**Background**

Integrators who automate machine shops and palletizing cells buy arms from a catalogue and bolt them to the customer's floor. They need a six-axis handling robot arm that loads castings and boxes over a wide area and is serviced on site by an ordinary fitter. The control cabinet is a separate project. We expect to build 200 arms a year.

**Goals**

- Carry 60 kg at the tool flange, and 30 kg of the user's equipment on the forearm.
- Reach 2.5 m from the first axis to the wrist centre.
- Repeat a position within ±0.2 mm.
- Turn the base by at least ±150°, and roll both the forearm and the tool by at least ±300°.
- Reach 75°/s at base and shoulder and 280°/s at the tool, also with full load and reach.
- Hold any pose when the power fails.

**Constraints**

- Mass: 560 kg, so that common shop lifting gear can place it.
- Foot: within 600 × 600 mm, bolted to concrete or to a steel plinth.
- Tool face: ISO 9409-1-100-6-M8.
- Supply: three-phase 380 V, 12.5 kW for the whole arm.
- The base axis needs a mechanical stop that works without the control.
- Coolant mist, dust and chips surround the arm. Grease must stay in the joints in every pose.
- Cables must survive the full base rotation, and must be replaceable without taking the arm apart.
- Works cost of the arm, with motors and without cabinet: at most €16,000.

The designer's answer:

**What the stretched arm asks**

I start with the worst pose: arm horizontal, 60 kg at the flange, 30 kg on the forearm. I set the shoulder 300 mm ahead of the base axis, the lower arm at 950 mm, and the wrist centre 1,235 mm ahead of the elbow and 190 mm above it. Reach is then 300 + 950 + √(1,235² + 190²) = 2,499.5 mm.

The flange lies 240 mm further out, so the payload alone puts 60 × 9.81 × 2.44 = 1,440 N m on the shoulder. With the links I estimate 3,800 N m. The forearm's equipment adds 294 N × 1.28 m = 380 N m, which makes about 4,200.

A balancer or a parallel linkage would relieve the shoulder. Both fill the space behind the arm and add pivots to build and grease, and a linkage also restricts the elbow. One motor and reducer can do the work: 28.4 N m × 192.75 × 0.85 = 4,650 N m. So I choose a plain serial arm, with one lower arm on the side of the shoulder.

Repeatability settles the reducers. At 2.74 m from the base axis, 0.2 mm is only 0.07 mrad. I take two-stage cycloidal units for all six joints. Their own main bearings carry the links, which saves a second bearing set at the large joints.

The base reducer is chosen by tilt, not torque. The stretched arm tips it with about 5,600 N m at rest, 8,900 on a 0.4 s ramp and 12,900 at the shoulder's peak torque. Its bearings allow 11,000, and 22,000 in an emergency, so in ordinary moves the control must hold the shoulder below its peak. That is the shoulder's size too, so the arm needs one large reducer family, which helps the cost. The base ratio is 144: 18.6 × 144 × 0.85 = 2,280 N m, and 2.5 times that for acceleration.

Twelve anchors hold the 520 mm foot. With the arm over a corner, 12,900 N m pulls the outermost one with 12,900 × 0.339 / 0.590 = 7.4 kN.

**A wrist driven from the elbow**

Three wrist motors of 6.5 kg could sit near the wrist, with short drives. Moved 1.2 m outward they would add 19.5 × 9.81 × 1.2 = 230 N m to the shoulder, half of what it has left. The elbow has nothing left: both loads with the forearm level already ask about 1,650 N m of a reducer rated at 1,600. The motors therefore stand behind the elbow. This also keeps every cable out of the rolling forearm.

Three concentric shafts run forward. The outer tube turns the hollow J4 reducer, through a 23:60 belt. The middle tube, on a 1:1 belt, drives J5. The 17 mm inner shaft is coupled straight to the J6 motor. Splines at the front of the inner two let the wrist come off and the forearm grow as it warms. About two thirds of the way forward, a ball bearing in a steady ring supports the middle tube, and a small one inside that tube supports the inner shaft.

In the wrist, one mitre pair turns the J5 reducer. J6 goes through a mitre pair, three spur gears beside the hand and a second mitre pair. Rated torques are:

- J4: 6 × 60/23 × 32.54 × 0.8 = 407 N m
- J5: 6 × 81 × 0.8 = 389 N m
- J6: 167 N m, limited by its reducer

The payload at the flange asks 589 N × 0.24 m = 141 N m of J5. J6 can hold it 167 / 589 = 0.28 m off its axis. The price of this layout is that J4 also moves J5 and J6, and J5 moves J6. The control must compensate.

**Links for 200 a year**

At this volume a sand-casting pattern pays, while die-casting tools would not. Plate weldments need no pattern, but each would need jigging, welding and stress relief before its bores could be trusted. Base, column and lower arm are ductile iron, for stiffness. From the elbow outward the castings are A356 in T6, because weight there costs torque twice. Cores leave all but the hand's side plate hollow, and reducer and motor seats are milled.

A stop of the base twists the lower arm, because the forearm and its load reach far ahead of it. An open channel would be soft in torsion. A 10 mm web joins its two ribs and closes the channel to a box, and three 60 mm windows carry the core and let the sand out. The conduit lies over the web, under a sheet cover.

Collar, forearm extension and gear cartridges are turned, since their pilots must be concentric. The long shafts are 42CrMo4, and the spur gears are case-hardened 16MnCr5. Guards, connector box and covers are laser-cut from sheet, nearly all of it steel, and need no tooling. Motors, reducers, mitre gears, belts, bearings and seals are bought.

**Leads that roll with the base**

A straight bundle up the base axis would meet the motor there. Instead two 38 mm conduits lie in rolling loops round the pedestal, at 205 mm radius. Their bends travel half the angle of the base. The thin drum round them springs open and comes off forward, once the base is turned so that its stop pin is at the rear. This bares the loops. From a well in the column, one conduit slides through two clips on the lower arm and ends at a bracket on the elbow. Leads fan out there to four motors.

The base stop is a 28 mm pin with a 40 mm buffer, at 282 mm radius, against a 54 mm wide block. Contact comes asin(47/282) = 9.6° short of half a turn, so at ±170°. Peak base torque pushes with 5,690 / 0.282 = 20 kN. At a lever of 25.5 mm this stresses the pin to 240 MPa.

**Building and servicing it**

The base gets its stop block, cable clamps, box and drum. The column comes down with its reducer and is screwed from below. Then follow the base and shoulder motors, the lower arm, and the elbow with collar, J4 reducer and extension. The wrist is built on a bench.

Both belts go on while the elbow case is open. Their motors slide 5 mm inward for slack and 2 mm outward for stretch, and three hand holes show pulleys and spans. The J6 motor draws the inner shaft out with it. A diamond pin beside each reducer's pilot fixes its angle, and gauge holes find each axis's zero.

**What holds and what doesn't**

- Payload, with its centre at the flange: not yet shown at the shoulder: 4,200 of 4,650 N m leaves under a tenth, and the links' masses, so far estimated, must be worked out. Missed as a continuous rating at the elbow with both loads and the forearm level, by about 3%, and by slightly more when the forearm dips a few degrees; both are well inside the peak of 4,000 N m. The rating is one of life, which 4% more torque cuts by 1 − 1/1.04^(10/3) = 12%, and only in this pose. So the reducer stays if its life on a working cycle is long enough, which must still be worked out; otherwise the next larger one goes in, and the shoulder's sum is done again.
- Reach: met, 2,499.5 mm, quoted as 2.5 m.
- Repeatability: to be tested.
- Rotation: met, ±170° at the base and ±360° at both rolls.
- Speed: base 83°/s and tool 315°/s, met: the base lifts no weight, and 167 N m at 280°/s ask 1.0 kW of the tool's 1.25 kW motor. The shoulder is geared for 83°/s, but missed at full stretch as a continuous rating: 4,200 N m at 75°/s needs 6.5 kW from a 4.4 kW motor. At rated motor speed it makes 47°/s there. A short swing at 75°/s asks 4,200 / (192.75 × 0.85) = 25.6 N m at 2,410 rpm, of a motor with 28.4 N m rated and 3,000 rpm at most. Its short-time torque at that speed must still be checked, with acceleration added; if it falls short, a motor that gives 6.5 kW or more at 2,410 rpm must go in, which lifts the sum of the ratings to at least 14.95 kW and adds mass.
- Holding: met. The shoulder brake holds 43 × 192.75 = 8,300 N m and the elbow's 3,200. J4 to J6 have 8 N m brakes on their motors, which hold 680, 650 and 460 N m; the payload, even 0.28 m off the tool's axis, asks at most 217, 217 and 167.
- Mass: missed. I estimate about 620 kg. Column and lower arm, with the motors and reducers in them, make up more than half, and their castings are where I'd look first. They must lose those 60 kg and whatever any larger elbow reducer or shoulder motor adds; how thin their walls can get before repeatability suffers has to be worked out.
- Foot: met, 520 mm square. Anchors that hold 7.4 kN each in concrete must still be chosen. The connector box overhangs it by 145 mm at the rear, and its plugs need room beyond that.
- Tool face: met; six M8 on 100 mm, a 63 mm recess and an 8 mm pin hole.
- Supply: to be tested on a working cycle. The motor ratings add up to 12.85 kW, though the axes seldom need them together. If it draws more than 12.5 kW, moves must be slowed or staggered.
- Mechanical stop: met at peak torque, with 240 MPa where even normalized C45 yields only at 305. Struck at full speed with some 1,100 J, the pin bends and must be renewed. That it still stops the arm has to be proved by such a blow at full load and reach; if it doesn't, pin and seat must grow, and block and post with them, since a thicker pin pushes harder.
- Grease and dirt: lip seals and O-rings close the grease rooms, except at the gear cover, which like the belt cover still needs a gasket, and at the gear cartridge on J5's axis, whose flange needs sealant; to be tested.
- Cables: loops reachable with the arm standing; whether every lead can be changed that way, and how long the loops live, is to be tested.
- Service on site: to be tried by an ordinary fitter. The base reducer's output screws are reached only from under the foot, so for it the arm must be lifted.
- Cost: not costed; the sum must be held against €16,000 before release. Sand castings, sheet covers, one large reducer family and three wrist motors of one frame serve it.

One more weak spot is the foot of the plate that drives the hand. It must pass J5's peak of 970 N m by friction under six M8 screws, which is to be worked out and then tested; if it slips, a key must go in. The joint needs dry faces, 12.9 screws and 28 N m on each.

The model that follows still has the heavy castings, and the elbow reducer, shoulder motor and base stop described above, none of them enlarged. I won't release it before the castings are lighter, the elbow reducer's life and the shoulder motor's short-time torque are shown to suffice or larger ones are in, and the stop has withstood its blow.

design.py (build123d, millimetres) builds the pieces and their assembly, and ends with product, the parts list, where each made piece names the folder of its shop programs. Its other words: bodies: what moves as one, the first standing still; joins: how the copies of a body hold; joints: a tree, each at 0 in the pose drawn; couples: gears, screws, belts and cables; cables: drawn only; order: each copy with the way it comes from, and how far; show: about six seconds of the product at work; stands: false if it is held, hung or bolted down; mounted: what a wall, door or bench holds; yearly: how many are made in a year; spec: the ratings, loads, sizes and flows of such a product; drives: what moves each axis; tools: tool points with their payload. Part 1 of 5:

FILE: design.py
"""Six-axis handling robot, 60 kg, 2.5 m: cycloidal reducers in all joints, three wrist motors behind the elbow."""

import math
from collections import namedtuple
from functools import cache

from build123d import *


# ---- Axes and pose
SHOULDER_X, SHOULDER_Z = 300, 610
ARM_LENGTH, FOREARM_RISE, FOREARM_LENGTH, HAND_LENGTH = 950, 190, 1235, 240
LEAN, DROOP = 35, 45

STOCK, DRAFT = 3, 1  # machining stock on castings, degrees of draft
DIMPLE = 6  # depth of the cast recesses round grease holes
PLAY, PILOT_PLAY = 0.02, 0.1  # what a slip fit takes off a shaft's diameter, and off a pilot over 100
DOWEL, SMALL_DOWEL, DRIVE_PIN, ZERO_HOLE = (6, 16), (4, 12), (8, 20), (4, 5)  # diameter and length
X, Y, Z = Vector(1, 0, 0), Vector(0, 1, 0), Vector(0, 0, 1)

# ---- Threads: pitch, clearance hole, head of an ISO 4762 screw, hexagon socket
Thread = namedtuple("Thread", "pitch clear head key")
M = {3: Thread(0.5, 3.4, 5.5, 2.5), 4: Thread(0.7, 4.5, 7, 3), 5: Thread(0.8, 5.5, 8.5, 4), 6: Thread(1, 6.6, 10, 5), 8: Thread(1.25, 9, 13, 6),
     10: Thread(1.5, 11, 16, 8), 12: Thread(1.75, 13.5, 18, 10), 16: Thread(2, 17.5, 24, 14)}

# A machined round seat, face or (with "to") long pad: it begins at "at" and goes "along"; "core" is the hole that is there before.
Seat = namedtuple("Seat", "name at along d depth core lead to", defaults=(0, 0, None))
# Holes of one kind: "tap" and "ream" are the depths of thread and fit, "sink" a counterbore (d, depth), "cone" a countersink's diameter, "point" the slope of a twist drill's point.
Holes = namedtuple("Holes", "name places along d depth tap sink cone ream point", defaults=(0, None, 0, 0, 0))
# A keyseat along the piece's z, open toward +x: its floor lies at "floor" from the axis.
Keyseat = namedtuple("Keyseat", "width z0 z1 floor")


def sin(degrees):
    return math.sin(math.radians(degrees))


def cos(degrees):
    return math.cos(math.radians(degrees))


def slip(d):
    return d - (PLAY if d <= 100 else PILOT_PLAY)


def ring(diameter, count, start=0):
    return tuple((diameter / 2 * cos(start + 360 * k / count), diameter / 2 * sin(start + 360 * k / count)) for k in range(count))


def turn(points, degrees):
    return [(u * cos(degrees) - v * sin(degrees), u * sin(degrees) + v * cos(degrees)) for u, v in points]


def mirrored(half):
    """A whole outline from the half with v > 0."""
    return half + [(p[0], -p[1], *p[2:]) for p in reversed(half) if p[1]]


def on(plane, points, height=0):
    return [plane.from_local_coords((u, v, height)) for u, v in points]


def facing(at, way, x=None):
    """The plane at a point whose normal is that way."""
    way = Vector(way)
    return Plane(at, x or (X if abs(way.X) < 0.9 else Z), way)


def side(y):
    """The plane of a side view: u is x, v is z, and its normal is -y."""
    return Plane.XZ.offset(-y)


def tapped(name, places, along, size, depth):
    return Holes(name, places, along, size, depth + 3 * M[size].pitch, depth)


def reamed(name, places, along, size, depth):
    return Holes(name, places, along, size, depth + 1, ream=depth)


def in_jig(holes):
    """Blind holes that are reamed through a bush: the reamer goes down to the drill's point."""
    return holes._replace(ream=holes.depth, point=0.6)


def pin_hole(name, plane, place, along, height=0, pin=DOWEL):
    """For the pin that clocks a joint face to its mate."""
    return reamed(name, on(plane, [place], height), along, pin[0], pin[1] / 2 + 1)


def zero_hole(axis, at, along):
    """An axis stands at zero when a gauge's pins enter this hole and its mate in the next link."""
    return in_jig(reamed(f"{axis} zero hole", [at], along, *ZERO_HOLE))


def radial(angles, radius, heights):
    """Places round the z axis, and their ways toward it."""
    places = [(radius * cos(a), radius * sin(a), z) for a in angles for z in heights]
    return places, [Vector(-x, -y, 0).normalized() for x, y, _ in places]


def corners(points):
    """Each corner (u, v) or (u, v, radius) as the start, middle and end of its rounding."""
    out = []
    for before, here, after in zip(points[-1:] + points[:-1], points, points[1:] + points[:1]):
        p = Vector(*here[:2])
        if len(here) < 3:
            out.append((p, None, p))
            continue
        a, b = (Vector(*before[:2]) - p).normalized(), (Vector(*after[:2]) - p).normalized()
        half = a.get_angle(b) / 2
        reach = here[2] * cos(half) / sin(half)
        out.append((p + a * reach, p + (a + b).normalized() * here[2] * (1 / sin(half) - 1), p + b * reach))
    return out


def outline(points, plane=Plane.XY):
    """A sketch from corners, on that plane."""
    return plane * outline_from(corners(list(points)))


def outline_from(marks):
    edges = []
    for (start, middle, end), following in zip(marks, marks[1:] + marks[:1]):
        if middle is not None:
            edges.append(Edge.make_three_point_arc(start, middle, end))
        if (following[0] - end).length > 1e-5:
            edges.append(Edge.make_line(end, following[0]))
    return Face(Wire(edges))


def oblong(u0, u1, v0, v1, radius=None):
    return [(u, v, radius) if radius else (u, v) for u, v in ((u0, v0), (u1, v0), (u1, v1), (u0, v1))]


def pad(points, plane, height, taper=0, mode=Mode.ADD):
    """Extrudes an outline along the plane's normal."""
    extrude(outline(points, plane), abs(height), dir=plane.z_dir * math.copysign(1, height), taper=taper, mode=mode)


def spin(profile, plane=Plane.XY, mode=Mode.ADD):
    """Revolves a profile of (radius, height) about the plane's normal."""
    revolve(outline(profile, Plane(plane.origin, plane.x_dir, -plane.y_dir)), Axis(plane.origin, plane.z_dir), mode=mode)


def rod(d, z0, z1, plane=Plane.XY, mode=Mode.ADD, bore=0):
    spin(oblong(bore / 2, d / 2, z0, z1), plane, mode)


def blend(part, radius, test):
    fillet([edge for edge in part.edges() if test(edge)], radius)


def within(edge, low, high):
    box = edge.bounding_box()
    return all(a < u and v < b for a, u, v, b in zip(low, box.min, box.max, high))


def seat_shape(seat):
    plane, r = facing(seat.at, seat.along), seat.d / 2
    if seat.to:
        run = Vector(seat.to) - Vector(seat.at)
        plane = Plane(seat.at, run.normalized(), seat.along)
        return Solid.extrude(outline(oblong(-r, run.length + r, -r, r, r), plane), plane.z_dir * seat.depth)
    mouth = [(r + seat.lead, 0), (r, seat.lead)] if seat.lead else [(r, 0)]
    profile = [(0, 0), *mouth, (r, seat.depth), (0, seat.depth)]
    return Solid.revolve(outline(profile, Plane(plane.origin, plane.x_dir, -plane.y_dir)), 360, Axis(plane.origin, plane.z_dir))


def hole_profile(holes):
    r = holes.d / 2
    mouth = [(r, 0)]
    if holes.sink:
        mouth = [(holes.sink[0] / 2, 0), (holes.sink[0] / 2, holes.sink[1]), (r, holes.sink[1])]
    if holes.cone:
        mouth = [(holes.cone / 2, 0), (r, holes.cone / 2 - r)]
    full = max(holes.tap, holes.ream)
    if 0 < full < holes.depth:
        core = r - (M[holes.d].pitch / 2 if holes.tap else 0.1)
        return [(0, 0), *mouth, (r, full), (core, full), (core, holes.depth), (0, holes.depth + core * 0.36)]
    return [(0, 0), *mouth, (r, holes.depth), (0, holes.depth + holes.point * r)]


def machine(features):
    """Cuts seats one by one, and each pattern of holes at once."""
    for feature in features:
        if isinstance(feature, Seat):
            add(seat_shape(feature), mode=Mode.SUBTRACT)
        elif isinstance(feature, Keyseat):
            r = feature.width / 2
            pad(oblong(feature.z0, feature.z1, -r, r, r), Plane((feature.floor, 0, 0), Z, X), 20, mode=Mode.SUBTRACT)
        else:
            hole = Solid.revolve(outline(hole_profile(feature), Plane.XZ), 360, Axis.Z)
            ways = feature.along if isinstance(feature.along, list) else [feature.along] * len(feature.places)
            add([hole.moved(facing(at, way).location) for at, way in zip(feature.places, ways)], mode=Mode.SUBTRACT)


# ---- Cycloidal reducers, along z with the output face at 0. Ratio, torque and mass are the catalogue's; flanges and holes are ordered to suit the housings
# lip and neck: from the output face to the case and to its flange; circle, count, thread: the flange's screws; holes, tap, pin: the output's threads and pin hole
Reducer = namedtuple("Reducer", "name ratio torque outside pilot output length lip neck flange circle count thread holes tap pin bore grams")


def three_groups(group):
    return tuple(p for angle in (90, 210, 330) for p in turn(mirrored(group), angle))


RV500 = Reducer("RV-500N", 192.75, 4900, 325, 284, 253, 139, 10, 45, 38, 304, 24, 12, three_groups([(100, 0), (96, 27), (75, 13.5), (52, 0)]), 16, (0, -100), 58, (24000, 31500, 1700))
# J1 is sized by its bearings. They allow 11,000 N m of tilt, and 22,000 in an emergency; the stretched arm asks 5,600 at rest, 8,900 on a ramp of 0.4 s and 12,900 at J2's peak.
RV500_J1 = RV500._replace(ratio=144, neck=59)
RV160 = Reducer("RV-160N", 201, 1600, 238, 202, 179, 104, 7, 41, 25, 221, 16, 10, three_groups([(69, 0), (66.5, 18), (52, 9), (36, 0)]), 10, (0, -69), 42, (9500, 12000, 600))
RV50 = Reducer("RV-50C hollow", 32.54, 490, 220, 182, 176, 84, 25, 25, 50, 200, 8, 10, ring(157, 18, 10), 6, (78.5, 0), 48, (6800, 7000, 450))
RV40 = Reducer("size 40", 81, 410, 181, 156, 135, 76, 12, 27, 24, 169, 20, 6, tuple((u, v) for u in (-28, 0, 28) for v in (-42, 42)), 10, (50, 0), 42, (4200, 4600, 500))
RV20 = Reducer("RV-20E", 57, 167, 145, 124, 105, 65, 3, 25, 20, 135, 16, 6, ring(44, 6, 30), 8, (-40, 0), 24, (2200, 2300, 200))
CORD, SQUEEZE, RING_GROOVE = 3, 0.5, 4  # O-rings
RECESS_GAP = 4  # behind a reducer


def flange_holes(unit):
    return ring(unit.circle, unit.count, 180 / unit.count)


def case_dowel(unit):
    """The wrist's housings have a land of only 12 round the pilot, and so take the smaller pin."""
    return SMALL_DOWEL if unit in (RV40, RV20) else DOWEL


def flange_pin(unit):
    """Between two screws, and one and a half of its diameters from the pilot at least."""
    return max(unit.circle / 2, unit.pilot / 2 + 1.5 * case_dowel(unit)[0]), 0


def seat_depth(unit):
    """From a reducer's output face to the face on which its case is screwed."""
    return unit.neck + unit.flange


def thread_depth(unit):
    return 1.5 * unit.tap + 5


def recess(unit):
    """From that face to the floor behind the reducer."""
    return unit.length - seat_depth(unit) + RECESS_GAP


# ---- Servo motors, along z with the mounting face at 0 and the shaft toward +z; the sockets look toward +x
Motor = namedtuple("Motor", "rating torque square flange length cap notch pilot circle thread shaft reach key socket grams")
J1_MOTOR = Motor("2.9 kW at 1500 rpm, 3000 rpm at most, 24 V brake 43 N m", 18.6, 176, 18, 180, 48, 36, 114.3, 200, 12, 35, 65, 10, 130, 19500)
J2_MOTOR = Motor("4.4 kW at 1500 rpm, 3000 rpm at most, 24 V brake 43 N m", 28.4, 176, 18, 230, 45, 36, 114.3, 200, 12, 35, 65, 10, 180, 23500)
J3_MOTOR = Motor("1.8 kW at 1500 rpm, 4500 rpm at most, 24 V brake 16 N m", 11.5, 130, 14, 171, 48, 25, 110, 145, 8, 22, 57, 6, 111, 10500)
BELT_MOTOR = Motor("1.25 kW at 2000 rpm, 3000 rpm at most, 24 V brake 8 N m", 6, 110, 12, 122, 46, 18, 95, 130, 8, 19, 55, 6, 58, 6500)
J5_MOTOR = J6_MOTOR = BELT_MOTOR._replace(reach=35)
MOTOR_CAP, SOCKET_HEIGHT, PLUG_STEM, PLUG_LEG = 80, 19, 54, 86
PLUG_THREAD, HEAVY_THREAD = 26, 32  # J1 and J2 take their power through the larger shell


def motor_holes(motor):
    return ring(motor.circle, 4, 45)


# ---- Base
FOOT, FOOT_THICK, FOOT_CORNER = 520, 30, 30
ANCHORS = [p for a in range(0, 360, 90) for p in turn([(240, 240), (240, 180), (180, 240)], a)]
JACKS = [p for a in range(0, 360, 90) for p in turn([(210, 210)], a)]
FOOT_PINS = [p for a in range(0, 360, 90) for p in turn([(181, 181)], a)]
DRUM_D, DRUM_TOP, DRUM_THICK, SHEET = 500, 302, 1.5, 3
DRUM_BORE = DRUM_D - 2 * DRUM_THICK
BOX_ANGLE = 141  # where the box's flanges lie in the drum
DRUM_SCREW_Z, DRUM_SCREWS = 38, (-BOX_ANGLE, -90, -45, 0, 45, 90, BOX_ANGLE)
PEDESTAL_TOP, PEDESTAL_PLATE, SPIGOT = 208, 30, 5
BOX_REAR, BOX_HALF, BOX_TOP = -402, 145, 255
BOX_FLOOR_SCREWS = [(-244, -110), (-244, 110)]
J1_AT = Plane((0, 0, PEDESTAL_TOP), X, -Z)
POST_X, POST_HALVES, POST_FOOT, POST_TOP = -231, (26, 50), 20, PEDESTAL_TOP + SPIGOT  # carries the J1 stop and an earth screw
TENON_D, TENON_Y, TENON_HEIGHT = 38, 24, 14  # the top of the post, in a pocket of the stop block
POST_SCREWS = [(POST_X, -TENON_Y), (POST_X, TENON_Y)]
POST_TENON = oblong(POST_X - slip(TENON_D) / 2, POST_X + slip(TENON_D) / 2, -TENON_Y - slip(TENON_D) / 2, TENON_Y + slip(TENON_D) / 2, slip(TENON_D) / 2)
EARTH_Z = 150
POST_EARTH = Plane((POST_X - POST_HALVES[0] + (EARTH_Z - POST_FOOT) * math.tan(math.radians(DRAFT)), 0, EARTH_Z), Z * cos(DRAFT) + X * sin(DRAFT), Z * sin(DRAFT) - X * cos(DRAFT))
# Two conduits roll round the pedestal, each between a closed clamp on the foot and one under the column; angles count from the rear
CONDUIT_D, LOOP_R, LOOP_FOOT_ANGLE, LOOP_TOP_ANGLE, LOOP_BEND_ANGLE, LOOP_TOP = 38, 205, 45, 30, 132, 341
CLAMP_LENGTH, CLAMP_WIDTH, CLAMP_HALF, CLAMP_PITCH = 58, 24, 23, 48
CLAMP_SCREWS = [(-CLAMP_PITCH / 2, 0), (CLAMP_PITCH / 2, 0)]


def loop_clamps(angle, z, way):
    """The seats of a left and a right clamp; their x points outward."""
    outward = [Vector(-cos(angle), hand * sin(angle), 0) for hand in (1, -1)]
    return [Plane(out * LOOP_R + Z * z, out, way) for out in outward]


FOOT_CLAMPS, TOP_CLAMPS = loop_clamps(LOOP_FOOT_ANGLE, FOOT_THICK, Z), loop_clamps(LOOP_TOP_ANGLE, LOOP_TOP, -Z)
SUMP_D, SUMP_DEPTH, DRAIN_Z, DRAIN_R, DRAIN_ANGLE = 56, 18, PEDESTAL_TOP - 11, 136, -30  # the J1 grease leaves under the gears
BASE_ROOM = [(0, -40), (132, -40), (126, PEDESTAL_TOP - PEDESTAL_PLATE - STOCK, 3), (36, PEDESTAL_TOP - PEDESTAL_PLATE - STOCK),
             (34, PEDESTAL_TOP - PEDESTAL_PLATE + DIMPLE), (0, PEDESTAL_TOP - PEDESTAL_PLATE + DIMPLE)]
BASE_UNDER = [Seat("sole", (0, 0, -STOCK), Z, 2 * FOOT, STOCK),
              Seat("seat of the output screws", (0, 0, PEDESTAL_TOP - PEDESTAL_PLATE - STOCK), Z, 227, STOCK, 68),
              Holes("box floor", on(Plane.XY, BOX_FLOOR_SCREWS), Z, M[6].clear, FOOT_THICK, sink=(11, 7))]
BASE_OVER = [Seat("pedestal top", (0, 0, PEDESTAL_TOP + SPIGOT + STOCK), -Z, 280, STOCK),
             Seat("pilot for the J1 output", (0, 0, PEDESTAL_TOP + SPIGOT), -Z, RV500_J1.output, SPIGOT, 0, 1),
             Seat("grease sump", J1_AT.origin, -Z, SUMP_D, SUMP_DEPTH),
             Holes("output screws", on(J1_AT, RV500_J1.holes), -Z, M[16].clear, PEDESTAL_PLATE), pin_hole("output pin", J1_AT, RV500_J1.pin, -Z),
             Seat("top of the stop post", (POST_X, -40, POST_TOP + STOCK), -Z, 54, STOCK, 0, 0, (POST_X, 40, POST_TOP + STOCK)),
             tapped("stop block", on(Plane.XY, POST_SCREWS, POST_TOP), -Z, 16, 32)]
BASE_FOOT = [Holes("pin holes", on(Plane.XY, FOOT_PINS, FOOT_THICK), -Z, 8, FOOT_THICK + STOCK), Holes("anchors", on(Plane.XY, ANCHORS, FOOT_THICK), -Z, 18, FOOT_THICK + STOCK)]
BASE_JIG = [Holes("jack screws", on(Plane.XY, JACKS, FOOT_THICK), -Z, 12, FOOT_THICK, FOOT_THICK),
            tapped("loop clamps", [place for seat in FOOT_CLAMPS for place in on(seat, CLAMP_SCREWS)], -Z, 5, 12),
            tapped("earth", [POST_EARTH.origin], -POST_EARTH.z_dir, 6, 12),
            Holes("J1 drain", *radial([DRAIN_ANGLE], DRAIN_R, [DRAIN_Z]), 12, DRAIN_R - SUMP_D / 2 + 1, 17),
            Holes("drum", *radial(DRUM_SCREWS, DRUM_BORE / 2, [DRUM_SCREW_Z]), 5, 14, 14)]


@cache
def base_form():
    top, rim = PEDESTAL_TOP + SPIGOT + STOCK, DRUM_BORE / 2 - 0.2
    with BuildPart() as form:
        pad(oblong(-FOOT / 2, FOOT / 2, -FOOT / 2, FOOT / 2, FOOT_CORNER), Plane.XY.offset(-STOCK), FOOT_THICK + STOCK, DRAFT)
        spin([(0, 20), (158, 20), (158, FOOT_THICK), (140, FOOT_THICK, 14), (135, top), (0, top)])  # pedestal
        spin([(rim - 13, 20), (rim + 0.2, 20), (rim - 0.2, FOOT_THICK + 12), (rim - 1, FOOT_THICK + 16), (rim - 12, FOOT_THICK + 16, 2)])  # ring that carries the drum
        pad(oblong(POST_X - POST_HALVES[0], POST_X + POST_HALVES[0], -POST_HALVES[1], POST_HALVES[1], 7), Plane.XY.offset(POST_FOOT), POST_TOP + STOCK - POST_FOOT, DRAFT)
    return form.part


def make_base():
    with BuildPart() as base:
        add(base_form())
        spin(BASE_ROOM, mode=Mode.SUBTRACT)
        with BuildPart(mode=Mode.SUBTRACT):
            pad(oblong(POST_X - 30, POST_X + 30, -55, 55), Plane.XY.offset(POST_TOP - TENON_HEIGHT), TENON_HEIGHT + STOCK)
            pad(POST_TENON, Plane.XY.offset(POST_TOP), -TENON_HEIGHT, mode=Mode.SUBTRACT)
        machine(BASE_UNDER + BASE_OVER + BASE_FOOT + BASE_JIG)
    return base.part


# ---- Column
SKIRT_R, SKIRT_Z, BOWL_FLOOR, BOWL_RIM, BOWL_WALL = 258, PEDESTAL_TOP + seat_depth(RV500_J1), 371, 420, 14
BARREL_R, BARREL_END, BARREL_MOUTH = 176, -122, 126
J1_WALL, J2_WALL, J2_WEB = 75, 61, 14  # from a motor's face to the floor of its reducer's recess, and the J2 barrel's web
J2_AT = facing((SHOULDER_X, -167, SHOULDER_Z), -Y)
J2_SEAT = J2_AT.origin.Y + seat_depth(RV500)
J1_FLOOR, J2_FLOOR = SKIRT_Z + recess(RV500_J1), J2_SEAT + recess(RV500)
J1_MOTOR_AT = Plane((0, 0, J1_FLOOR + J1_WALL), -X, -Z)
J2_MOTOR_AT = Plane((SHOULDER_X, J2_FLOOR + J2_WALL, SHOULDER_Z), -Z, -Y)
BOWL_FOOT, BOWL_TOP = 330, 760
BOWL_PLAN = [(-216, 0, 330), (-198, 118, 110), (-72, 202, 125), (170, 120, 250), (440, 116)]
BOWL_SIDE = [(-270, 335), (208, 335), (407, 472), (SHOULDER_X, SHOULDER_Z), (150, 708), (-88, BOWL_RIM, 150), (-270, BOWL_RIM)]
WELL_REAR, WELL_FRONT, WELL_HALF, WELL_TOP = -248, -150, 78, 422
DECK_Z, DECK_HOLES = 397, mirrored([(-225, 100), (-210, 129)])
DECK_PAD = 1.5  # depth of the machined pads round those holes
LUG_TOP, LUG_REAR, STOP_RADIUS, LUG_SCREWS = 336, -297, 282, [(282, -29), (282, 29)]
STOP_PIN_D, STOP_PIN_DEPTH = 28, 27
BAR_Y, BAR_Z, BAR_THICK, BAR_SCREWS, BAR_ENDS = -100, 796, 5, (216, 276, 327), (200, 356)
HOOD_SCREW_Z = 408
BIG_SEAL, SMALL_SEAL = (55, 72, 8), (40, 55, 8)


def motor_seat(name, at, motor, seal, wall, pocket):
    """Face, pilot and screws of a main motor, the seat of the lip seal on its input gear, and the way for that gear."""
    way, origin = at.z_dir, at.origin
    return [Seat(f"{name} motor face", origin - way * STOCK, way, motor.circle + 3.4 * motor.thread, STOCK, pocket or seal[1] - 12),
            Seat(f"{name} motor pilot", origin, way, motor.pilot, 6, pocket or seal[1] - 12, 0.5),
            Seat(f"{name} seal face", origin + way * (wall - 20 - STOCK), way, seal[1] + 14, STOCK, seal[1] - 12),
            Seat(f"{name} seal seat", origin + way * (wall - 20), way, seal[1], seal[2], seal[1] - 12, 1),
            Seat(f"{name} way for the input gear", origin + way * (wall - 20 + seal[2]), way, seal[1] - 12 + 2 * STOCK, 20 - seal[2], seal[1] - 12),
            tapped(f"{name} motor screws", on(at, motor_holes(motor)), way, motor.thread, 2 * motor.thread + 3)]


def case_seat(name, at, unit, depth):
    """Pilot, pin and screws of a reducer's case."""
    way, face = -at.z_dir, at.offset(-seat_depth(unit))
    return [Seat(f"{name} reducer pilot", face.origin, way, unit.pilot, unit.length - seat_depth(unit) + 1, unit.pilot - 2 * STOCK, 1),
            pin_hole(f"{name} reducer pin", face, flange_pin(unit), way, pin=case_dowel(unit)),
            tapped(f"{name} reducer screws", on(face, flange_holes(unit)), way, unit.thread, depth)]


COLUMN_UNDER = [Seat("J1 reducer face", (0, 0, SKIRT_Z - STOCK), Z, 350, STOCK, 276), Seat("rim", (0, 0, SKIRT_Z - STOCK), Z, 2 * SKIRT_R + 4, STOCK, 476),
                *(Seat(name, (x, -40, SKIRT_Z - STOCK), Z, 60, STOCK, 0, 0, (x, 40, SKIRT_Z - STOCK)) for name, x in (("front lug", 280), ("rear lug", -270))),
                *case_seat("J1", J1_AT, RV500_J1, 26),
                Seat("seat of the stop pin", (STOP_RADIUS, 0, SKIRT_Z), Z, STOP_PIN_D, STOP_PIN_DEPTH, 0, 0.5),
                Holes("vent of that seat", [(STOP_RADIUS, 0, SKIRT_Z + STOP_PIN_DEPTH)], Z, 10, LUG_TOP - SKIRT_Z - STOP_PIN_DEPTH)]
COLUMN_OVER = [*motor_seat("J1", J1_MOTOR_AT, J1_MOTOR, BIG_SEAL, J1_WALL, 104),
               Seat("top of the cable well", ((WELL_REAR + WELL_FRONT) / 2, -70, WELL_TOP + STOCK), -Z, 112, STOCK, 0, 0, ((WELL_REAR + WELL_FRONT) / 2, 70, WELL_TOP + STOCK)),
               Seat("seat of the shoulder bar", (BAR_ENDS[0] + 6, BAR_Y, BAR_Z + STOCK), -Z, 44, STOCK, 0, 0, (BAR_ENDS[1] - 6, BAR_Y, BAR_Z + STOCK)),
               tapped("shoulder bar", [(x, BAR_Y, BAR_Z) for x in BAR_SCREWS], -Z, 6, 13)]
COLUMN_ARM_SIDE = [Seat("barrel end", (SHOULDER_X, BARREL_END - 2 * STOCK, SHOULDER_Z), Y, 2 * BARREL_R + 1, 2 * STOCK, 310),
                   Seat("room for the J2 flange", (SHOULDER_X, BARREL_END, SHOULDER_Z), Y, RV500.outside + 3, J2_SEAT - BARREL_END - STOCK, RV500.outside - 3, 1),
                   Seat("J2 reducer face", (SHOULDER_X, J2_SEAT - STOCK, SHOULDER_Z), Y, RV500.outside + 3, STOCK, 270),
                   *case_seat("J2", J2_AT, RV500, 26)]
COLUMN_MOTOR_SIDE = motor_seat("J2", J2_MOTOR_AT, J2_MOTOR, BIG_SEAL, J2_WALL, 104)
GREASE_WALL = BOWL_FLOOR - J1_FLOOR
COLUMN_GREASE = [Holes("J1 grease holes", [(0, y, BOWL_FLOOR) for y in (-110, 110)], -Z, 10, GREASE_WALL, GREASE_WALL),
                 Holes("J2 grease holes", [(SHOULDER_X + x, J2_FLOOR + J2_WEB, SHOULDER_Z) for x in (-110, 110)], -Y, 10, J2_WEB, J2_WEB)]
WELL_HOLE, WELL_HOLE_D, WELL_WALL = facing((WELL_FRONT, 36, BOWL_FLOOR + 24), X), 34, 10  # way for the J1 and J2 leads
LEAD_HOLE, LEAD_HOLE_D, LEAD_WALL = facing((196, 121, 391), Y), 26, 18  # way for the J2 leads
COLUMN_CLAMPS = [*(Seat("seat of a loop clamp", a, Z, CLAMP_WIDTH + 2, 12, 0, 0, b) for seat in TOP_CLAMPS for half in [(CLAMP_LENGTH - CLAMP_WIDTH) / 2] for a, b in [on(seat, [(-half, 0), (half, 0)], 12)]),
                 tapped("loop clamps", [place for seat in TOP_CLAMPS for place in on(seat, CLAMP_SCREWS)], Z, 5, 12)]
COLUMN_PADS = [Seat("pad on the deck", (*a, DECK_Z), -Z, 28, DECK_PAD, 0, 0, (*b, DECK_Z)) for a, b in (DECK_HOLES[:2], DECK_HOLES[2:])]
COLUMN_JIG = [tapped("deck", on(Plane.XY, DECK_HOLES, DECK_Z - DECK_PAD), -Z, 10, 18), Holes("front lug", on(Plane.XY, LUG_SCREWS, SKIRT_Z), Z, M[8].clear, LUG_TOP - SKIRT_Z),
              zero_hole("J1", (LUG_REAR, 0, 318), X), zero_hole("J2", (SHOULDER_X + BARREL_R - 0.5, -104, SHOULDER_Z), -X),
              Holes("hood", [(WELL_REAR, 0, HOOD_SCREW_Z)], X, 5, 10, 10)]


def bowl(*sections):
    """The bowl's wall leans in toward its top; a section is (inset, z)."""
    wires = []
    for inset, z in sections:
        narrow = 1 - 0.11 * (z - BOWL_FOOT) / (BOWL_TOP - BOWL_FOOT)
        plan = [(x + inset * (x < 0) * -x / 216, y * narrow - inset * y / max(y, 160) * (1 + 0.35 * (x > 0)), *[r * narrow - inset for r in rest]) for x, y, *rest in BOWL_PLAN]
        wires.append(outline(mirrored(plan), Plane.XY.offset(z)).outer_wire())
    return Solid.make_loft(wires, ruled=True)


@cache
def column_form():
    under, barrel = SKIRT_Z - STOCK, facing((SHOULDER_X, 0, SHOULDER_Z), Y)
    with BuildPart() as form:
        add(bowl((0, BOWL_FOOT), (0, BOWL_TOP)))
        pad(BOWL_SIDE, side(250), 500, mode=Mode.INTERSECT)
        blend(form, 5, lambda e: e.center().X < 150 and e.bounding_box().min.Z > BOWL_RIM - 1)
        spin([(0, under), (SKIRT_R, under), (SKIRT_R, 343, 20), (140, 358), (0, 358)])
        blend(form, 10, lambda e: e.geom_type == GeomType.BSPLINE and within(e, (-SKIRT_R, -SKIRT_R, 341), (215, SKIRT_R, 358)))  # foot of the bowl
        spin([(0, BARREL_END - STOCK), (BARREL_R - 1, BARREL_END - STOCK), (BARREL_R + 1.3, 0), (BARREL_R - 1, BARREL_MOUTH, 5), (0, BARREL_MOUTH)], barrel)
        with BuildPart() as deck:
            rod(2 * SKIRT_R - 1, 318, DECK_Z)
            pad(mirrored([(-270, 146), (-205, 146), (-150, 100)]), Plane.XY, 500, mode=Mode.INTERSECT)
            blend(deck, 6, lambda e: e.geom_type == GeomType.LINE and abs(e.tangent_at().Z) > 0.9 and abs(e.center().Y) > 120)
        with BuildPart() as lugs:
            pad(oblong(225, 305, -46, 46, 16), Plane.XY.offset(under), LUG_TOP - under)
            pad(oblong(LUG_REAR, -240, -42, 42, 6), Plane.XY.offset(under), LUG_TOP - under)
            blend(lugs, 4, lambda e: e.center().Z > LUG_TOP - 0.1)
        pad(oblong(*BAR_ENDS, BAR_Y - 15, BAR_Y + 15, 15), Plane.XY.offset(BAR_Z + STOCK), -70)
        blend(form, 5, lambda e: within(e, (BAR_ENDS[0] - 1, BAR_Y - 16, 750), (BAR_ENDS[1] + 1, BAR_Y + 16, 790)))
    return form.part


def pad_room(floor, wall):
    """The hollow under a main motor's pad, from the seal's neck outward."""
    low, high = floor + 20 + STOCK, floor + wall
    return [(BIG_SEAL[1] / 2 - 6, low), (76, low, 6), (76, high - 14, 6), (52, high - 14), (52, high + 10), (0, high + 10)]


@cache
def column_rooms():
    """What the cores leave free: the bowl, the underside with the cable well, and both ends of the barrel."""
    barrel, j2 = facing((SHOULDER_X, 0, SHOULDER_Z), Y), J2_FLOOR
    pilot, neck, floor = RV500_J1.pilot / 2 - STOCK, BIG_SEAL[1] / 2 - 6, J1_FLOOR
    with BuildPart() as bowl_room:
        add(bowl((BOWL_WALL + 5, BOWL_FLOOR), (BOWL_WALL, BOWL_FLOOR + 5), (BOWL_WALL, BOWL_TOP)))
        pad([(226, BOWL_FLOOR - 4), (330, 436), (330, 800), (500, 800), (500, BOWL_FLOOR - 4)], side(250), 500, mode=Mode.SUBTRACT)
        spin([(0, -200), (BARREL_R + 0.5, -200), (BARREL_R + 0.5, 200), (0, 200)], barrel, Mode.SUBTRACT)
        pad(oblong(120, 400, 715, 800), side(250), 500, mode=Mode.SUBTRACT)
    with BuildPart() as under:
        spin([(0, 270), (246, 270), (246, 333, 10), (172, 340, 8), (171, SKIRT_Z - STOCK), (pilot, SKIRT_Z - STOCK), (pilot, floor, 3), (neck, floor),
              *pad_room(floor, J1_WALL)])
        pad(oblong(WELL_REAR + WELL_WALL, WELL_FRONT - WELL_WALL, WELL_WALL - WELL_HALF, WELL_HALF - WELL_WALL, 12), Plane.XY.offset(320), 125)
        rod(346, 303, 352, mode=Mode.SUBTRACT, bore=300)
        rod(WELL_HOLE_D, -20, 20, WELL_HOLE)
    with BuildPart() as bore:
        face = J2_MOTOR_AT.origin.Y + STOCK
        spin([(0, -160), (RV500.outside / 2 - 1.5, -160), (RV500.outside / 2 - 1.5, J2_SEAT - STOCK), (pilot, J2_SEAT - STOCK), (pilot, j2, 3), (0, j2)], barrel)
        spin([(0, j2 + J2_WEB), (166, j2 + J2_WEB, 8), (166, 104), (163, 112), (163, 160), (0, 160)], barrel)
        pad(oblong(-88, 88, -88, 88, 16), barrel.offset(j2 + 10), face - j2 - 10, mode=Mode.SUBTRACT)  # pad of the J2 motor
        spin([(0, j2), (neck, j2), *pad_room(j2, J2_WALL)], barrel)
    with BuildPart() as lead:
        rod(LEAD_HOLE_D, -32, 28, LEAD_HOLE)
    return bowl_room.part, under.part, bore.part, lead.part


@cache
def column_bosses():
    """The J1 motor's pad and the cable well, which stand in the bowl."""
    with BuildPart() as bosses:
        pad(oblong(-88, 88, -88, 88, 16), Plane.XY.offset(BOWL_FLOOR - 5), J1_MOTOR_AT.origin.Z + STOCK - BOWL_FLOOR + 5)
        pad(oblong(WELL_REAR, WELL_FRONT, -WELL_HALF, WELL_HALF, 8), Plane.XY.offset(345), WELL_TOP + STOCK - 345)
    return bosses.part


@cache
def column_casting():
    bowl_room, *rooms = column_rooms()
    with BuildPart() as casting:
        add(column_form())
        add(bowl_room, mode=Mode.SUBTRACT)
        add(column_bosses())
        for room in rooms:
            add(room, mode=Mode.SUBTRACT)
    return casting.part


def make_column():
    with BuildPart() as column:
        add(column_casting())
        machine(COLUMN_UNDER + COLUMN_OVER + COLUMN_ARM_SIDE + COLUMN_MOTOR_SIDE + COLUMN_GREASE + COLUMN_CLAMPS + COLUMN_PADS + COLUMN_JIG)
    return column.part


# ---- Lower arm: J2 at its origin, J3 on its z axis
HUB_FACE = -126
BACK_R, BACK_Y, BACK_Z = 1780, -349, 409  # the arc of the outer face, and its crown
ARM_PLAN = [(60, 135), (ARM_LENGTH - 30, 105)]  # along, half width
BELLY_R, BELLY_Y, BELLY_Z = 1650, -214, 500  # the arc of the inner face, and its crown
ARM_WALL = 10
J2_PLATE, J3_PLATE = -209, -190  # floors of the hubs
J3_OUTPUT = -153
ARM_J2, ARM_J3 = facing((0, J2_AT.origin.Y, 0), -Y), facing((0, J3_OUTPUT, ARM_LENGTH), -Y)
ARM_RIBS, ARM_RIB = [(235, -290), (760, -268)], 8  # along, y of the edge; thickness
# From rib to rib a web, a little under their edges, closes the channel to a box against twist. Its windows carry the core and let the sand out
ARM_WEB_DROP, ARM_WEB_ROOT, ARM_WINDOW_D, ARM_WINDOWS = 4, 5, 60, (290, 495, 700)
COVER_SCREWS = mirrored([(218, 104), (498, 99), (777, 93)])  # along, across
CLIP_SEATS = [(350, -285), (640, -272)]  # along, y of the bosses on that web
ARM_BOSS = 22  # the bosses for the cover and the clips are only as deep as their threads need, and so freeze with the wall


def back(along, across=0, lift=0):
    """A point on the lower arm's outer face, and the normal there."""
    normal = Vector(0, -math.sqrt(1 - ((along - BACK_Z) / BACK_R) ** 2), (along - BACK_Z) / BACK_R)
    return Vector(across, BACK_Y + BACK_R, BACK_Z) + normal * (BACK_R + lift), normal


def hub_seats(name, at, unit, face, room=0):
    """Face, room for the case and pilot of one hub; room is what is already cut out for the heads of the case's screws."""
    x, z, way = at.origin.X, at.origin.Z, -Y
    step = at.origin.Y + unit.lip - 3
    return [Seat(f"{name} hub face", (x, HUB_FACE + STOCK, z), way, face, STOCK, unit.pilot),
            Seat(f"{name} room for the case", (x, HUB_FACE - room, z), way, unit.pilot + 6, HUB_FACE - room - step, unit.output - 10),
            Seat(f"{name} output pilot", (x, step, z), way, unit.output, step - at.origin.Y, 42, 1)]


J2_HEADS = Seat("room for the J2 screws' heads", (0, HUB_FACE, 0), -Y, 326, 11, RV500.pilot)
ARM_HUBS = [hub_seats("J2", ARM_J2, RV500, 350, J2_HEADS.depth), hub_seats("J3", ARM_J3, RV160, 248)]
ARM_OUTPUT_HOLES = [Holes("J2 output screws", on(ARM_J2, RV500.holes), -Y, M[16].clear, ARM_J2.origin.Y - J2_PLATE + STOCK),
                    Holes("J3 output screws", on(ARM_J3, RV160.holes), -Y, M[10].clear, J3_OUTPUT - J3_PLATE + STOCK)]
ARM_PINS = [pin_hole("J2 output pin", ARM_J2, RV500.pin, -Y), pin_hole("J3 output pin", ARM_J3, RV160.pin, -Y)]
ARM_OUTER = [Seat("J2 screw seat", (0, J2_PLATE - STOCK, 0), Y, 228, STOCK, 55), Seat("J3 screw seat", (0, J3_PLATE - STOCK, ARM_LENGTH), Y, 158, STOCK, 47)]
HUB_WEB = ARM_J2.origin.Y - J2_PLATE - 2 * DIMPLE
ARM_GREASE = [Holes("grease holes", [(0, J2_PLATE + DIMPLE, 0), (0, J3_PLATE + DIMPLE, ARM_LENGTH)], Y, 10, HUB_WEB, HUB_WEB)]
ARM_JIG = [tapped("cover", [back(*p)[0] for p in COVER_SCREWS], [-back(*p)[1] for p in COVER_SCREWS], 5, 12),
           tapped("conduit clips", [(0, y, z) for z, y in CLIP_SEATS], Y, 6, 14),
           zero_hole("J2", (168.2, -148, 0), -X), zero_hole("J3", (-120.3, -148, ARM_LENGTH), X)]


def arm_beam(inset, taper, corner):
    """The stretch between the hubs, or with an inset the room in it."""
    (z0, w0), (z1, w1) = ARM_PLAN
    with BuildPart() as beam:
        pad([(inset - w0, z0), (w0 - inset, z0), (w1 - inset, z1), (inset - w1, z1)], side(-128), 260, taper)
        rod(2 * (BELLY_R + min(inset, ARM_WALL)), -300, 300, Plane((0, BELLY_Y + BELLY_R, BELLY_Z), Y, X), Mode.SUBTRACT)
        blend(beam, corner, lambda e: e.bounding_box().size.Z > 300 and e.bounding_box().min.Y > -300)
    return beam.part


def arm_web(along, y):
    """The web's section at a rib: on both faces it runs into the side walls with a cove."""
    (z0, w0), (z1, w1) = ARM_PLAN
    wall, face = w0 + (w1 - w0) * (along - z0) / (z1 - z0) - ARM_WALL - 3, ARM_WALL / 2
    cove = [(face, wall, ARM_WEB_ROOT), (face + ARM_WEB_ROOT + 1, wall), (face + ARM_WEB_ROOT + 1, wall + ARM_WALL)]
    return outline(mirrored(cove + [(-u, *rest) for u, *rest in reversed(cove)]), Plane((0, y + ARM_WEB_DROP + face, along), Y, -Z))


def on_back(edge):
    return all(abs(Vector(0, p.Y - BACK_Y - BACK_R, p.Z - BACK_Z).length - BACK_R) < 0.01 for p in (edge @ 0, edge @ 0.5, edge @ 1))


@cache
def arm_form():
    with BuildPart() as form:
        add(arm_beam(0, 1.5, 28))
        spin([(0, -HUB_FACE - STOCK), (170, -HUB_FACE - STOCK), (152, 345), (0, 345)], facing((0, 0, 0), -Y, -Z))
        spin([(0, -HUB_FACE - STOCK), (122, -HUB_FACE - STOCK), (107, 320), (0, 320)], facing((0, 0, ARM_LENGTH), -Y, Z))
        rod(2 * BACK_R, -300, 300, Plane((0, BACK_Y + BACK_R, BACK_Z), Y, X), Mode.INTERSECT)
        blend(form, 14, lambda e: not on_back(e) and e.geom_type == GeomType.BSPLINE and e.bounding_box().size.Z < 200)
        blend(form, 5, on_back)
        pad(oblong(-76, 76, 120, 164, 4), side(-150), 58, -2)  # lug for a J2 limit stop, which is an option
    return form.part


def dimple(face, radius, way):
    """The middle of a hub's floor, from the axis outward; way points from the finished face into the room."""
    return [(0, face - way * DIMPLE), (radius - 1, face - way * DIMPLE), (radius, face + way * STOCK)]


@cache
def arm_rooms():
    """The channel and the box under it, with both hubs' pockets, and the two recesses for the reducers."""
    with BuildPart() as channel:
        add(arm_beam(ARM_WALL + 6, -0.7, 16))
        with BuildPart(mode=Mode.SUBTRACT):
            spin([(0, 100), (142, 100), (138, 286, 4), (0, 286)], side(0))
            spin([(0, 100), (113, 100), (109, 252, 4), (0, 252)], facing((0, 0, ARM_LENGTH), -Y))
            for along, y in ARM_RIBS:
                pad(oblong(-150, 150, along - ARM_RIB / 2, along + ARM_RIB / 2), side(y), -130, -0.7)
            loft([arm_web(along, y) for along, y in ARM_RIBS], ruled=True)
            for along in ARM_WINDOWS:
                rod(ARM_WINDOW_D, -BELLY_Y, -BACK_Y, facing((0, 0, along), -Y), Mode.SUBTRACT)
            for along, y in CLIP_SEATS:
                spin([(0, 0), (10, 0), (10, -ARM_BOSS), (3, -ARM_BOSS - 7), (0, -ARM_BOSS - 7)], facing((0, y, along), -Y))
            for along, across in COVER_SCREWS:
                pad(oblong(*sorted((across * 0.9, across * 1.5)), along - 9, along + 9, 8), side(back(along)[0].Y + ARM_BOSS), 2 * ARM_BOSS)
        spin([*dimple(-J2_PLATE, 28, 1), (119, -J2_PLATE + STOCK, 4), (138, 380), (0, 380)], side(0))
        spin([*dimple(-J3_PLATE, 24, 1), (95, -J3_PLATE + STOCK, 4), (110, 380), (0, 380)], facing((0, 0, ARM_LENGTH), -Y))
    with BuildPart() as recesses:
        for at, unit in ((ARM_J2, RV500), (ARM_J3, RV160)):
            floor, step = -at.origin.Y - STOCK, -at.origin.Y - unit.lip
            spin([(0, 90), (unit.pilot / 2, 90), (unit.pilot / 2, step), (unit.output / 2 - STOCK, step), (unit.output / 2 - STOCK, floor), *dimple(-at.origin.Y, 22, -1)[::-1]], facing((0, 0, at.origin.Z), -Y))
    return channel.part, recesses.part


@cache
def arm_casting():
    with BuildPart() as casting:
        add(arm_form())
        for room in arm_rooms():
            add(room, mode=Mode.SUBTRACT)
    return casting.part


def make_lower_arm():
    with BuildPart() as arm:
        add(arm_casting())
        machine([*ARM_HUBS[0], J2_HEADS, *ARM_HUBS[1]] + ARM_OUTPUT_HOLES + ARM_PINS + ARM_OUTER + ARM_GREASE + ARM_JIG)
    return arm.part


# ---- Elbow housing: J3 at its origin, the forearm along x
FORE = Plane((0, 0, FOREARM_RISE), Y, X)  # across the forearm: u is y, v is z, the height is x
ELBOW_R, ELBOW_MOUTH, ELBOW_WALL = 125, 24, 9
CONE_REAR, CONE_FRONT = (131, 118), (82.5, 558)  # radius, x
COLLAR_D, COLLAR_REAR, COLLAR_FRONT, COLLAR_PILOT = 224, 580, 660, 130
COLLAR_CIRCLE = 204
COLLAR_SCREWS, COLLAR_PIN = ring(COLLAR_CIRCLE, 16, 11.25), (COLLAR_CIRCLE / 2, 0)
PLATE_X, PLATE_THICK, PLATE_R, OPENING_R = 120, 10, 94, 80
CASE = (56, 206, -132, 148)  # the belt case across the forearm: u0, u1, v0, v1
CASE_FRONT, PAD_TOP, BRACKET_Z = 188, FOREARM_RISE + CASE[3], 327
FRONT_BAR_X, REAR_BAR_X, BAR_PITCH = 381, 181, 50
BRACKET_SCREWS = [(x, y) for x in (131, 156) for y in (10, 35)]
PLATE_SCREWS = [*turn([(87, 0)], 115), (-87, 0), *turn([(87, 0)], 245), (64, 140), (198, 140), (198, 18), (198, -124), (64, -124)]
PLATE_PINS = [(198, 70), (0, 87)]
J3_AT = facing((0, J3_OUTPUT, 0), -Y)
J3_SEAT = J3_OUTPUT + seat_depth(RV160)
J3_WALL = 29
J3_FLOOR = J3_SEAT + recess(RV160)
J3_MOTOR_AT = Plane((0, J3_FLOOR + J3_WALL, 0), -Z, -Y)
B6009, B6032, B6006, B6909, B6001, B6801 = (45, 75, 16), (32, 58, 13), (30, 55, 13), (45, 68, 12), (12, 28, 8), (12, 21, 5)  # bearings (6032 stands for 60/32)
B6703, B6907, B6004, B6903, B6901 = (17, 23, 4), (35, 55, 10), (20, 42, 12), (17, 30, 7), (12, 24, 6)
BULKHEAD = 194
ELBOW_ARM_SIDE = [Seat("barrel end", (0, BARREL_END - STOCK, 0), Y, 2 * ELBOW_R + 4, STOCK, RV160.outside - 8),
                  Seat("room for the J3 flange", (0, BARREL_END, 0), Y, RV160.outside + 2, J3_SEAT - BARREL_END - STOCK, RV160.outside - 4, 1),
                  Seat("J3 reducer face", (0, J3_SEAT - STOCK, 0), Y, RV160.outside + 2, STOCK, RV160.pilot - 16), *case_seat("J3", J3_AT, RV160, 22)]
ELBOW_MOTOR_SIDE = motor_seat("J3", J3_MOTOR_AT, J3_MOTOR, SMALL_SEAL, J3_WALL, 0)
ELBOW_GREASE = [Holes("J3 grease holes", [(x, J3_MOTOR_AT.origin.Y + STOCK, 0) for x in (-76, 76)], -Y, 10, J3_WALL + STOCK, J3_WALL + STOCK)]
ELBOW_REAR = [Seat("plate seat, round", FORE.offset(PLATE_X - STOCK).origin, X, 2 * PLATE_R + 2, STOCK, 2 * OPENING_R - 10),
              Seat("plate seat, case", on(FORE, [(134, -150)], PLATE_X - STOCK)[0], X, 160, STOCK, 0, 0, on(FORE, [(134, 165)], PLATE_X - STOCK)[0]),
              Seat("way for the J4 wheel", FORE.offset(PLATE_X).origin, X, 2 * OPENING_R, 17, 2 * (OPENING_R - STOCK)),
              Seat("bulkhead face", FORE.offset(BULKHEAD - STOCK).origin, X, 100, STOCK, 66),
              Seat("seat of the J4 tube's bearing", FORE.offset(BULKHEAD).origin, X, B6009[1], B6009[2] + 1, 66, 1),
              tapped("motor plate", on(FORE, PLATE_SCREWS, PLATE_X), X, 5, 12), reamed("plate dowels", on(FORE, PLATE_PINS, PLATE_X), X, 6, 9)]
ELBOW_FRONT = [Seat("collar face", FORE.offset(COLLAR_REAR + STOCK).origin, -X, COLLAR_D + 6, STOCK, COLLAR_PILOT - 8),
               Seat("collar pilot", FORE.offset(COLLAR_REAR).origin, -X, COLLAR_PILOT, 8, COLLAR_PILOT - 8, 1),
               pin_hole("collar pin", FORE, COLLAR_PIN, -X, COLLAR_REAR),
               Holes("collar screws", on(FORE, COLLAR_SCREWS, COLLAR_REAR), -X, M[6].clear, COLLAR_REAR - CONE_FRONT[1])]
# Under the flush cover in the side of the belt case, one hand hole faces each motor's pulley, and the middle one a span of each belt
BELT_COVER_X, BELT_COVER_WIDTH, BELT_COVER_THICK, BELT_COVER_PITCH, HAND_HOLE = 151.5, 57, 2, 50, 40
BELT_COVER_ROWS = [FOREARM_RISE + BELT_COVER_PITCH * (k - 1.5) for k in range(4)]
BELT_COVER_SCREWS, BELT_COVER_SEAT = [(BELT_COVER_X + du, z) for du in (-18.5, 18.5) for z in BELT_COVER_ROWS], CASE[1] - BELT_COVER_THICK
ELBOW_COVER = [Seat("seat of the belt cover", (BELT_COVER_X, CASE[1], BELT_COVER_ROWS[0]), -Y, BELT_COVER_WIDTH + 1, BELT_COVER_THICK, 0, 0, (BELT_COVER_X, CASE[1], BELT_COVER_ROWS[-1])),
               *(Seat("hand hole", (BELT_COVER_X, BELT_COVER_SEAT, z + BELT_COVER_PITCH / 2), -Y, HAND_HOLE, 15) for z in BELT_COVER_ROWS[:-1]),
               tapped("belt cover", on(side(BELT_COVER_SEAT), BELT_COVER_SCREWS), -Y, 4, 8)]
ELBOW_ZERO = [zero_hole("J3", (-ELBOW_R - 0.7, -72, 0), X)]
ELBOW_TOP = [Seat("seat of the front bar", (FRONT_BAR_X, -30, PAD_TOP + STOCK), -Z, 40, STOCK, 0, 0, (FRONT_BAR_X, 30, PAD_TOP + STOCK)),
             Seat("seat of the rear bar", (156, -40, PAD_TOP + STOCK), -Z, 96, STOCK, 0, 0, (156, 200, PAD_TOP + STOCK)),
             Seat("seat of the cable bracket", (143, 14, BRACKET_Z + STOCK), -Z, 44, STOCK, 0, 0, (143, 31, BRACKET_Z + STOCK)),
             tapped("bars", [(x, y * BAR_PITCH / 2, PAD_TOP) for x in (FRONT_BAR_X, REAR_BAR_X) for y in (-1, 1)], -Z, 6, 13),
             tapped("cable bracket", on(Plane.XY, BRACKET_SCREWS, BRACKET_Z), -Z, 5, 9.5)]


def cone_r(x):
    return CONE_REAR[0] + (CONE_FRONT[0] - CONE_REAR[0]) * (x - CONE_REAR[1]) / (CONE_FRONT[1] - CONE_REAR[1])

@cache
def elbow_form():
    rear, (u0, u1, v0, v1) = PLATE_X - STOCK, CASE
    with BuildPart() as form:
        pad([(-60, -60), (104, -64), (240, 172), (-22, 172), (-97, 74)], side(ELBOW_MOUTH - 6), ELBOW_MOUTH - 6 - BARREL_END - 1)
        blend(form, 24, lambda e: e.center().X > 150 and 0 < e.center().Z < 100)
        spin([(0, -60), (CONE_REAR[0], -60), (*CONE_REAR, 400), (*CONE_FRONT, 6), (COLLAR_D / 2, CONE_FRONT[1], 3), (COLLAR_D / 2, COLLAR_REAR + STOCK), (0, COLLAR_REAR + STOCK)], FORE)
        pad([(-300, -99), (200, 401), (-300, 401)], side(200), 400, mode=Mode.SUBTRACT)  # the back falls at 45 degrees
        blend(form, 10, lambda e: all(abs(p.Z - p.X - 201) < 0.01 and p.Z > 172 for p in (e @ 0.1, e @ 0.5, e @ 0.9)))
        spin([(0, BARREL_END - STOCK), (ELBOW_R - 0.5, BARREL_END - STOCK), (ELBOW_R + 2, 0), (ELBOW_R + 1, ELBOW_MOUTH, 5), (0, ELBOW_MOUTH)], facing((0, 0, 0), Y))
        pad(oblong(u0 - 3, 260, v0 - 3, 200), FORE.offset(rear), -200, mode=Mode.SUBTRACT)
        pad(oblong(u0, u1, v0, v1 + STOCK, 7), FORE.offset(rear), CASE_FRONT - rear)
        on_case = lambda e: within(e, (CASE_FRONT - 0.1, 0, 0), (CASE_FRONT + 0.1, u1 + 1, PAD_TOP + STOCK + 1))
        blend(form, 12, lambda e: on_case(e) and e.geom_type == GeomType.CIRCLE and e.radius > 100)  # the belt case runs into the forearm
        blend(form, 6, lambda e: on_case(e) and e.geom_type == GeomType.LINE and e.length > 100)
        blend(form, 15, lambda e: e.geom_type == GeomType.ELLIPSE and e.length > 100 and e.center().Z < 100)  # and so does the web
        pad(oblong(REAR_BAR_X - 12, REAR_BAR_X + 12, -39, 90, 12), Plane.XY.offset(PAD_TOP + STOCK), -50)
        pad(oblong(FRONT_BAR_X - 13, FRONT_BAR_X + 13, -39, 39, 13), Plane.XY.offset(PAD_TOP + STOCK), -75, -2)
        blend(form, 6, lambda e: abs(e.center().X - FRONT_BAR_X) < 20 and 260 < e.center().Z and e.bounding_box().max.Z < 300)
        pad(oblong(123, 163, 0, 45, 12), Plane.XY.offset(BRACKET_Z + STOCK), -30)
        pad(oblong(-56, 56, -119, -91, 14), Plane.XY.offset(-142), 40)  # lug under the barrel
    return form.part


@cache
def elbow_rooms():
    """The forearm's bore with the belt case and the J6 motor's pocket, and both ends of the barrel."""
    rear, (u0, u1, v0, v1), wall = PLATE_X - STOCK, CASE, ELBOW_WALL
    with BuildPart() as bore:
        spin([(0, -160), (PLATE_R + 4, -160), (PLATE_R + 2, rear), (OPENING_R - STOCK, rear), (OPENING_R - STOCK, PLATE_X + 17), (cone_r(137) - wall - 3, PLATE_X + 17, 8), (cone_r(BULKHEAD) - wall - 3, BULKHEAD + 4, 6),
              (49, BULKHEAD + 4), (48, BULKHEAD - STOCK), (34, BULKHEAD - STOCK), (34, BULKHEAD + 24), (48, BULKHEAD + 24, 3), (49, BULKHEAD + 14), (cone_r(BULKHEAD + 14) - wall, BULKHEAD + 14, 6),
              (cone_r(548) - wall, 548, 10), (COLLAR_PILOT / 2 - STOCK, 562), (COLLAR_PILOT / 2 - STOCK, 640), (0, 640)], FORE)
        pad([(20, -70), (u0 + 16, -100), (u0 + 16, v0 + 16, 8), (u1 - 16, v0 + 16, 12), (u1 - 16, v1 - 16, 12), (u0 + 16, v1 - 16, 8), (u0 + 16, 108), (20, 76)], FORE.offset(rear - 20), CASE_FRONT - 7 - rear + 20)
        with BuildPart():  # the web between barrel and forearm is cored out
            pad([(130, 8, 3), (185, 100), (185, 160), (137, 160), (137, 140), (20, 140, 6), (20, 100), (100, 30)], side(9), 9 - BARREL_END - 11)
            rod(2 * ELBOW_R - 4, -150, 50, facing((0, 0, 0), Y), Mode.SUBTRACT)
            rod(2 * (PLATE_R + 13), 0, PLATE_X + 17, FORE, Mode.SUBTRACT)
    with BuildPart() as barrel:
        pilot, neck, face = RV160.pilot / 2 - STOCK, SMALL_SEAL[1] / 2 - 6, J3_MOTOR_AT.origin.Y + STOCK
        rod(222, face, 80, facing((0, 0, 0), Y))
        pad(oblong(-150, 150, 87, 150), side(100), 200, mode=Mode.SUBTRACT)
        spin([(0, -160), (RV160.outside / 2 - 2, -160), (RV160.outside / 2 - 2, J3_SEAT - STOCK), (pilot, J3_SEAT - STOCK), (pilot, J3_FLOOR, 3), (neck, J3_FLOOR), (neck, J3_FLOOR + 20 + STOCK),
              (48, J3_FLOOR + 20 + STOCK), (48, 0), (0, 0)], facing((0, 0, 0), Y))
    return bore.part, barrel.part


@cache
def elbow_casting():
    with BuildPart() as casting:
        add(elbow_form())
        for room in elbow_rooms():
            add(room, mode=Mode.SUBTRACT)
    return casting.part


def make_elbow_housing():
    with BuildPart() as housing:
        add(elbow_casting())
        machine(ELBOW_ARM_SIDE + ELBOW_MOTOR_SIDE + ELBOW_GREASE + ELBOW_REAR + ELBOW_FRONT + ELBOW_TOP + ELBOW_COVER + ELBOW_ZERO)
    return housing.part


# ---- Wrist body: the wrist centre at its origin, the neck toward -x
NECK, EXTENSION, TUBE_FLANGE_D, TUBE_FLANGE, NECK_PILOT = 300, 200, 176, 15, 116
ALONG_NECK, ALONG_J5 = Plane((0, 0, 0), Y, -X), facing((0, 0, 0), Y)
NECK_SCREWS, NECK_PIN = RV50.holes, RV50.pin
NECK_THREAD = 8  # its core passes the driver for the J4 output screws, which lie in line
J5_AT = facing((0, -128, 0), -Y)
J5_SEAT = J5_AT.origin.Y + seat_depth(RV40)
TEE_R, TEE_END = 55, 73
CARTRIDGE_D, CARTRIDGE_NOSE, SUPPORT_Y, NECK_FLANGE, NECK_BORE = 50, 30, 52, 286, 84
GEAR_CARTRIDGE_SCREWS = [turn([(32, 0)], a)[0] for a in (0, 100, 260)]
CARTRIDGE_SCREWS = ring(98, 4, 45)
RING_FLOAT = 1  # behind the outer ring of a floating bearing
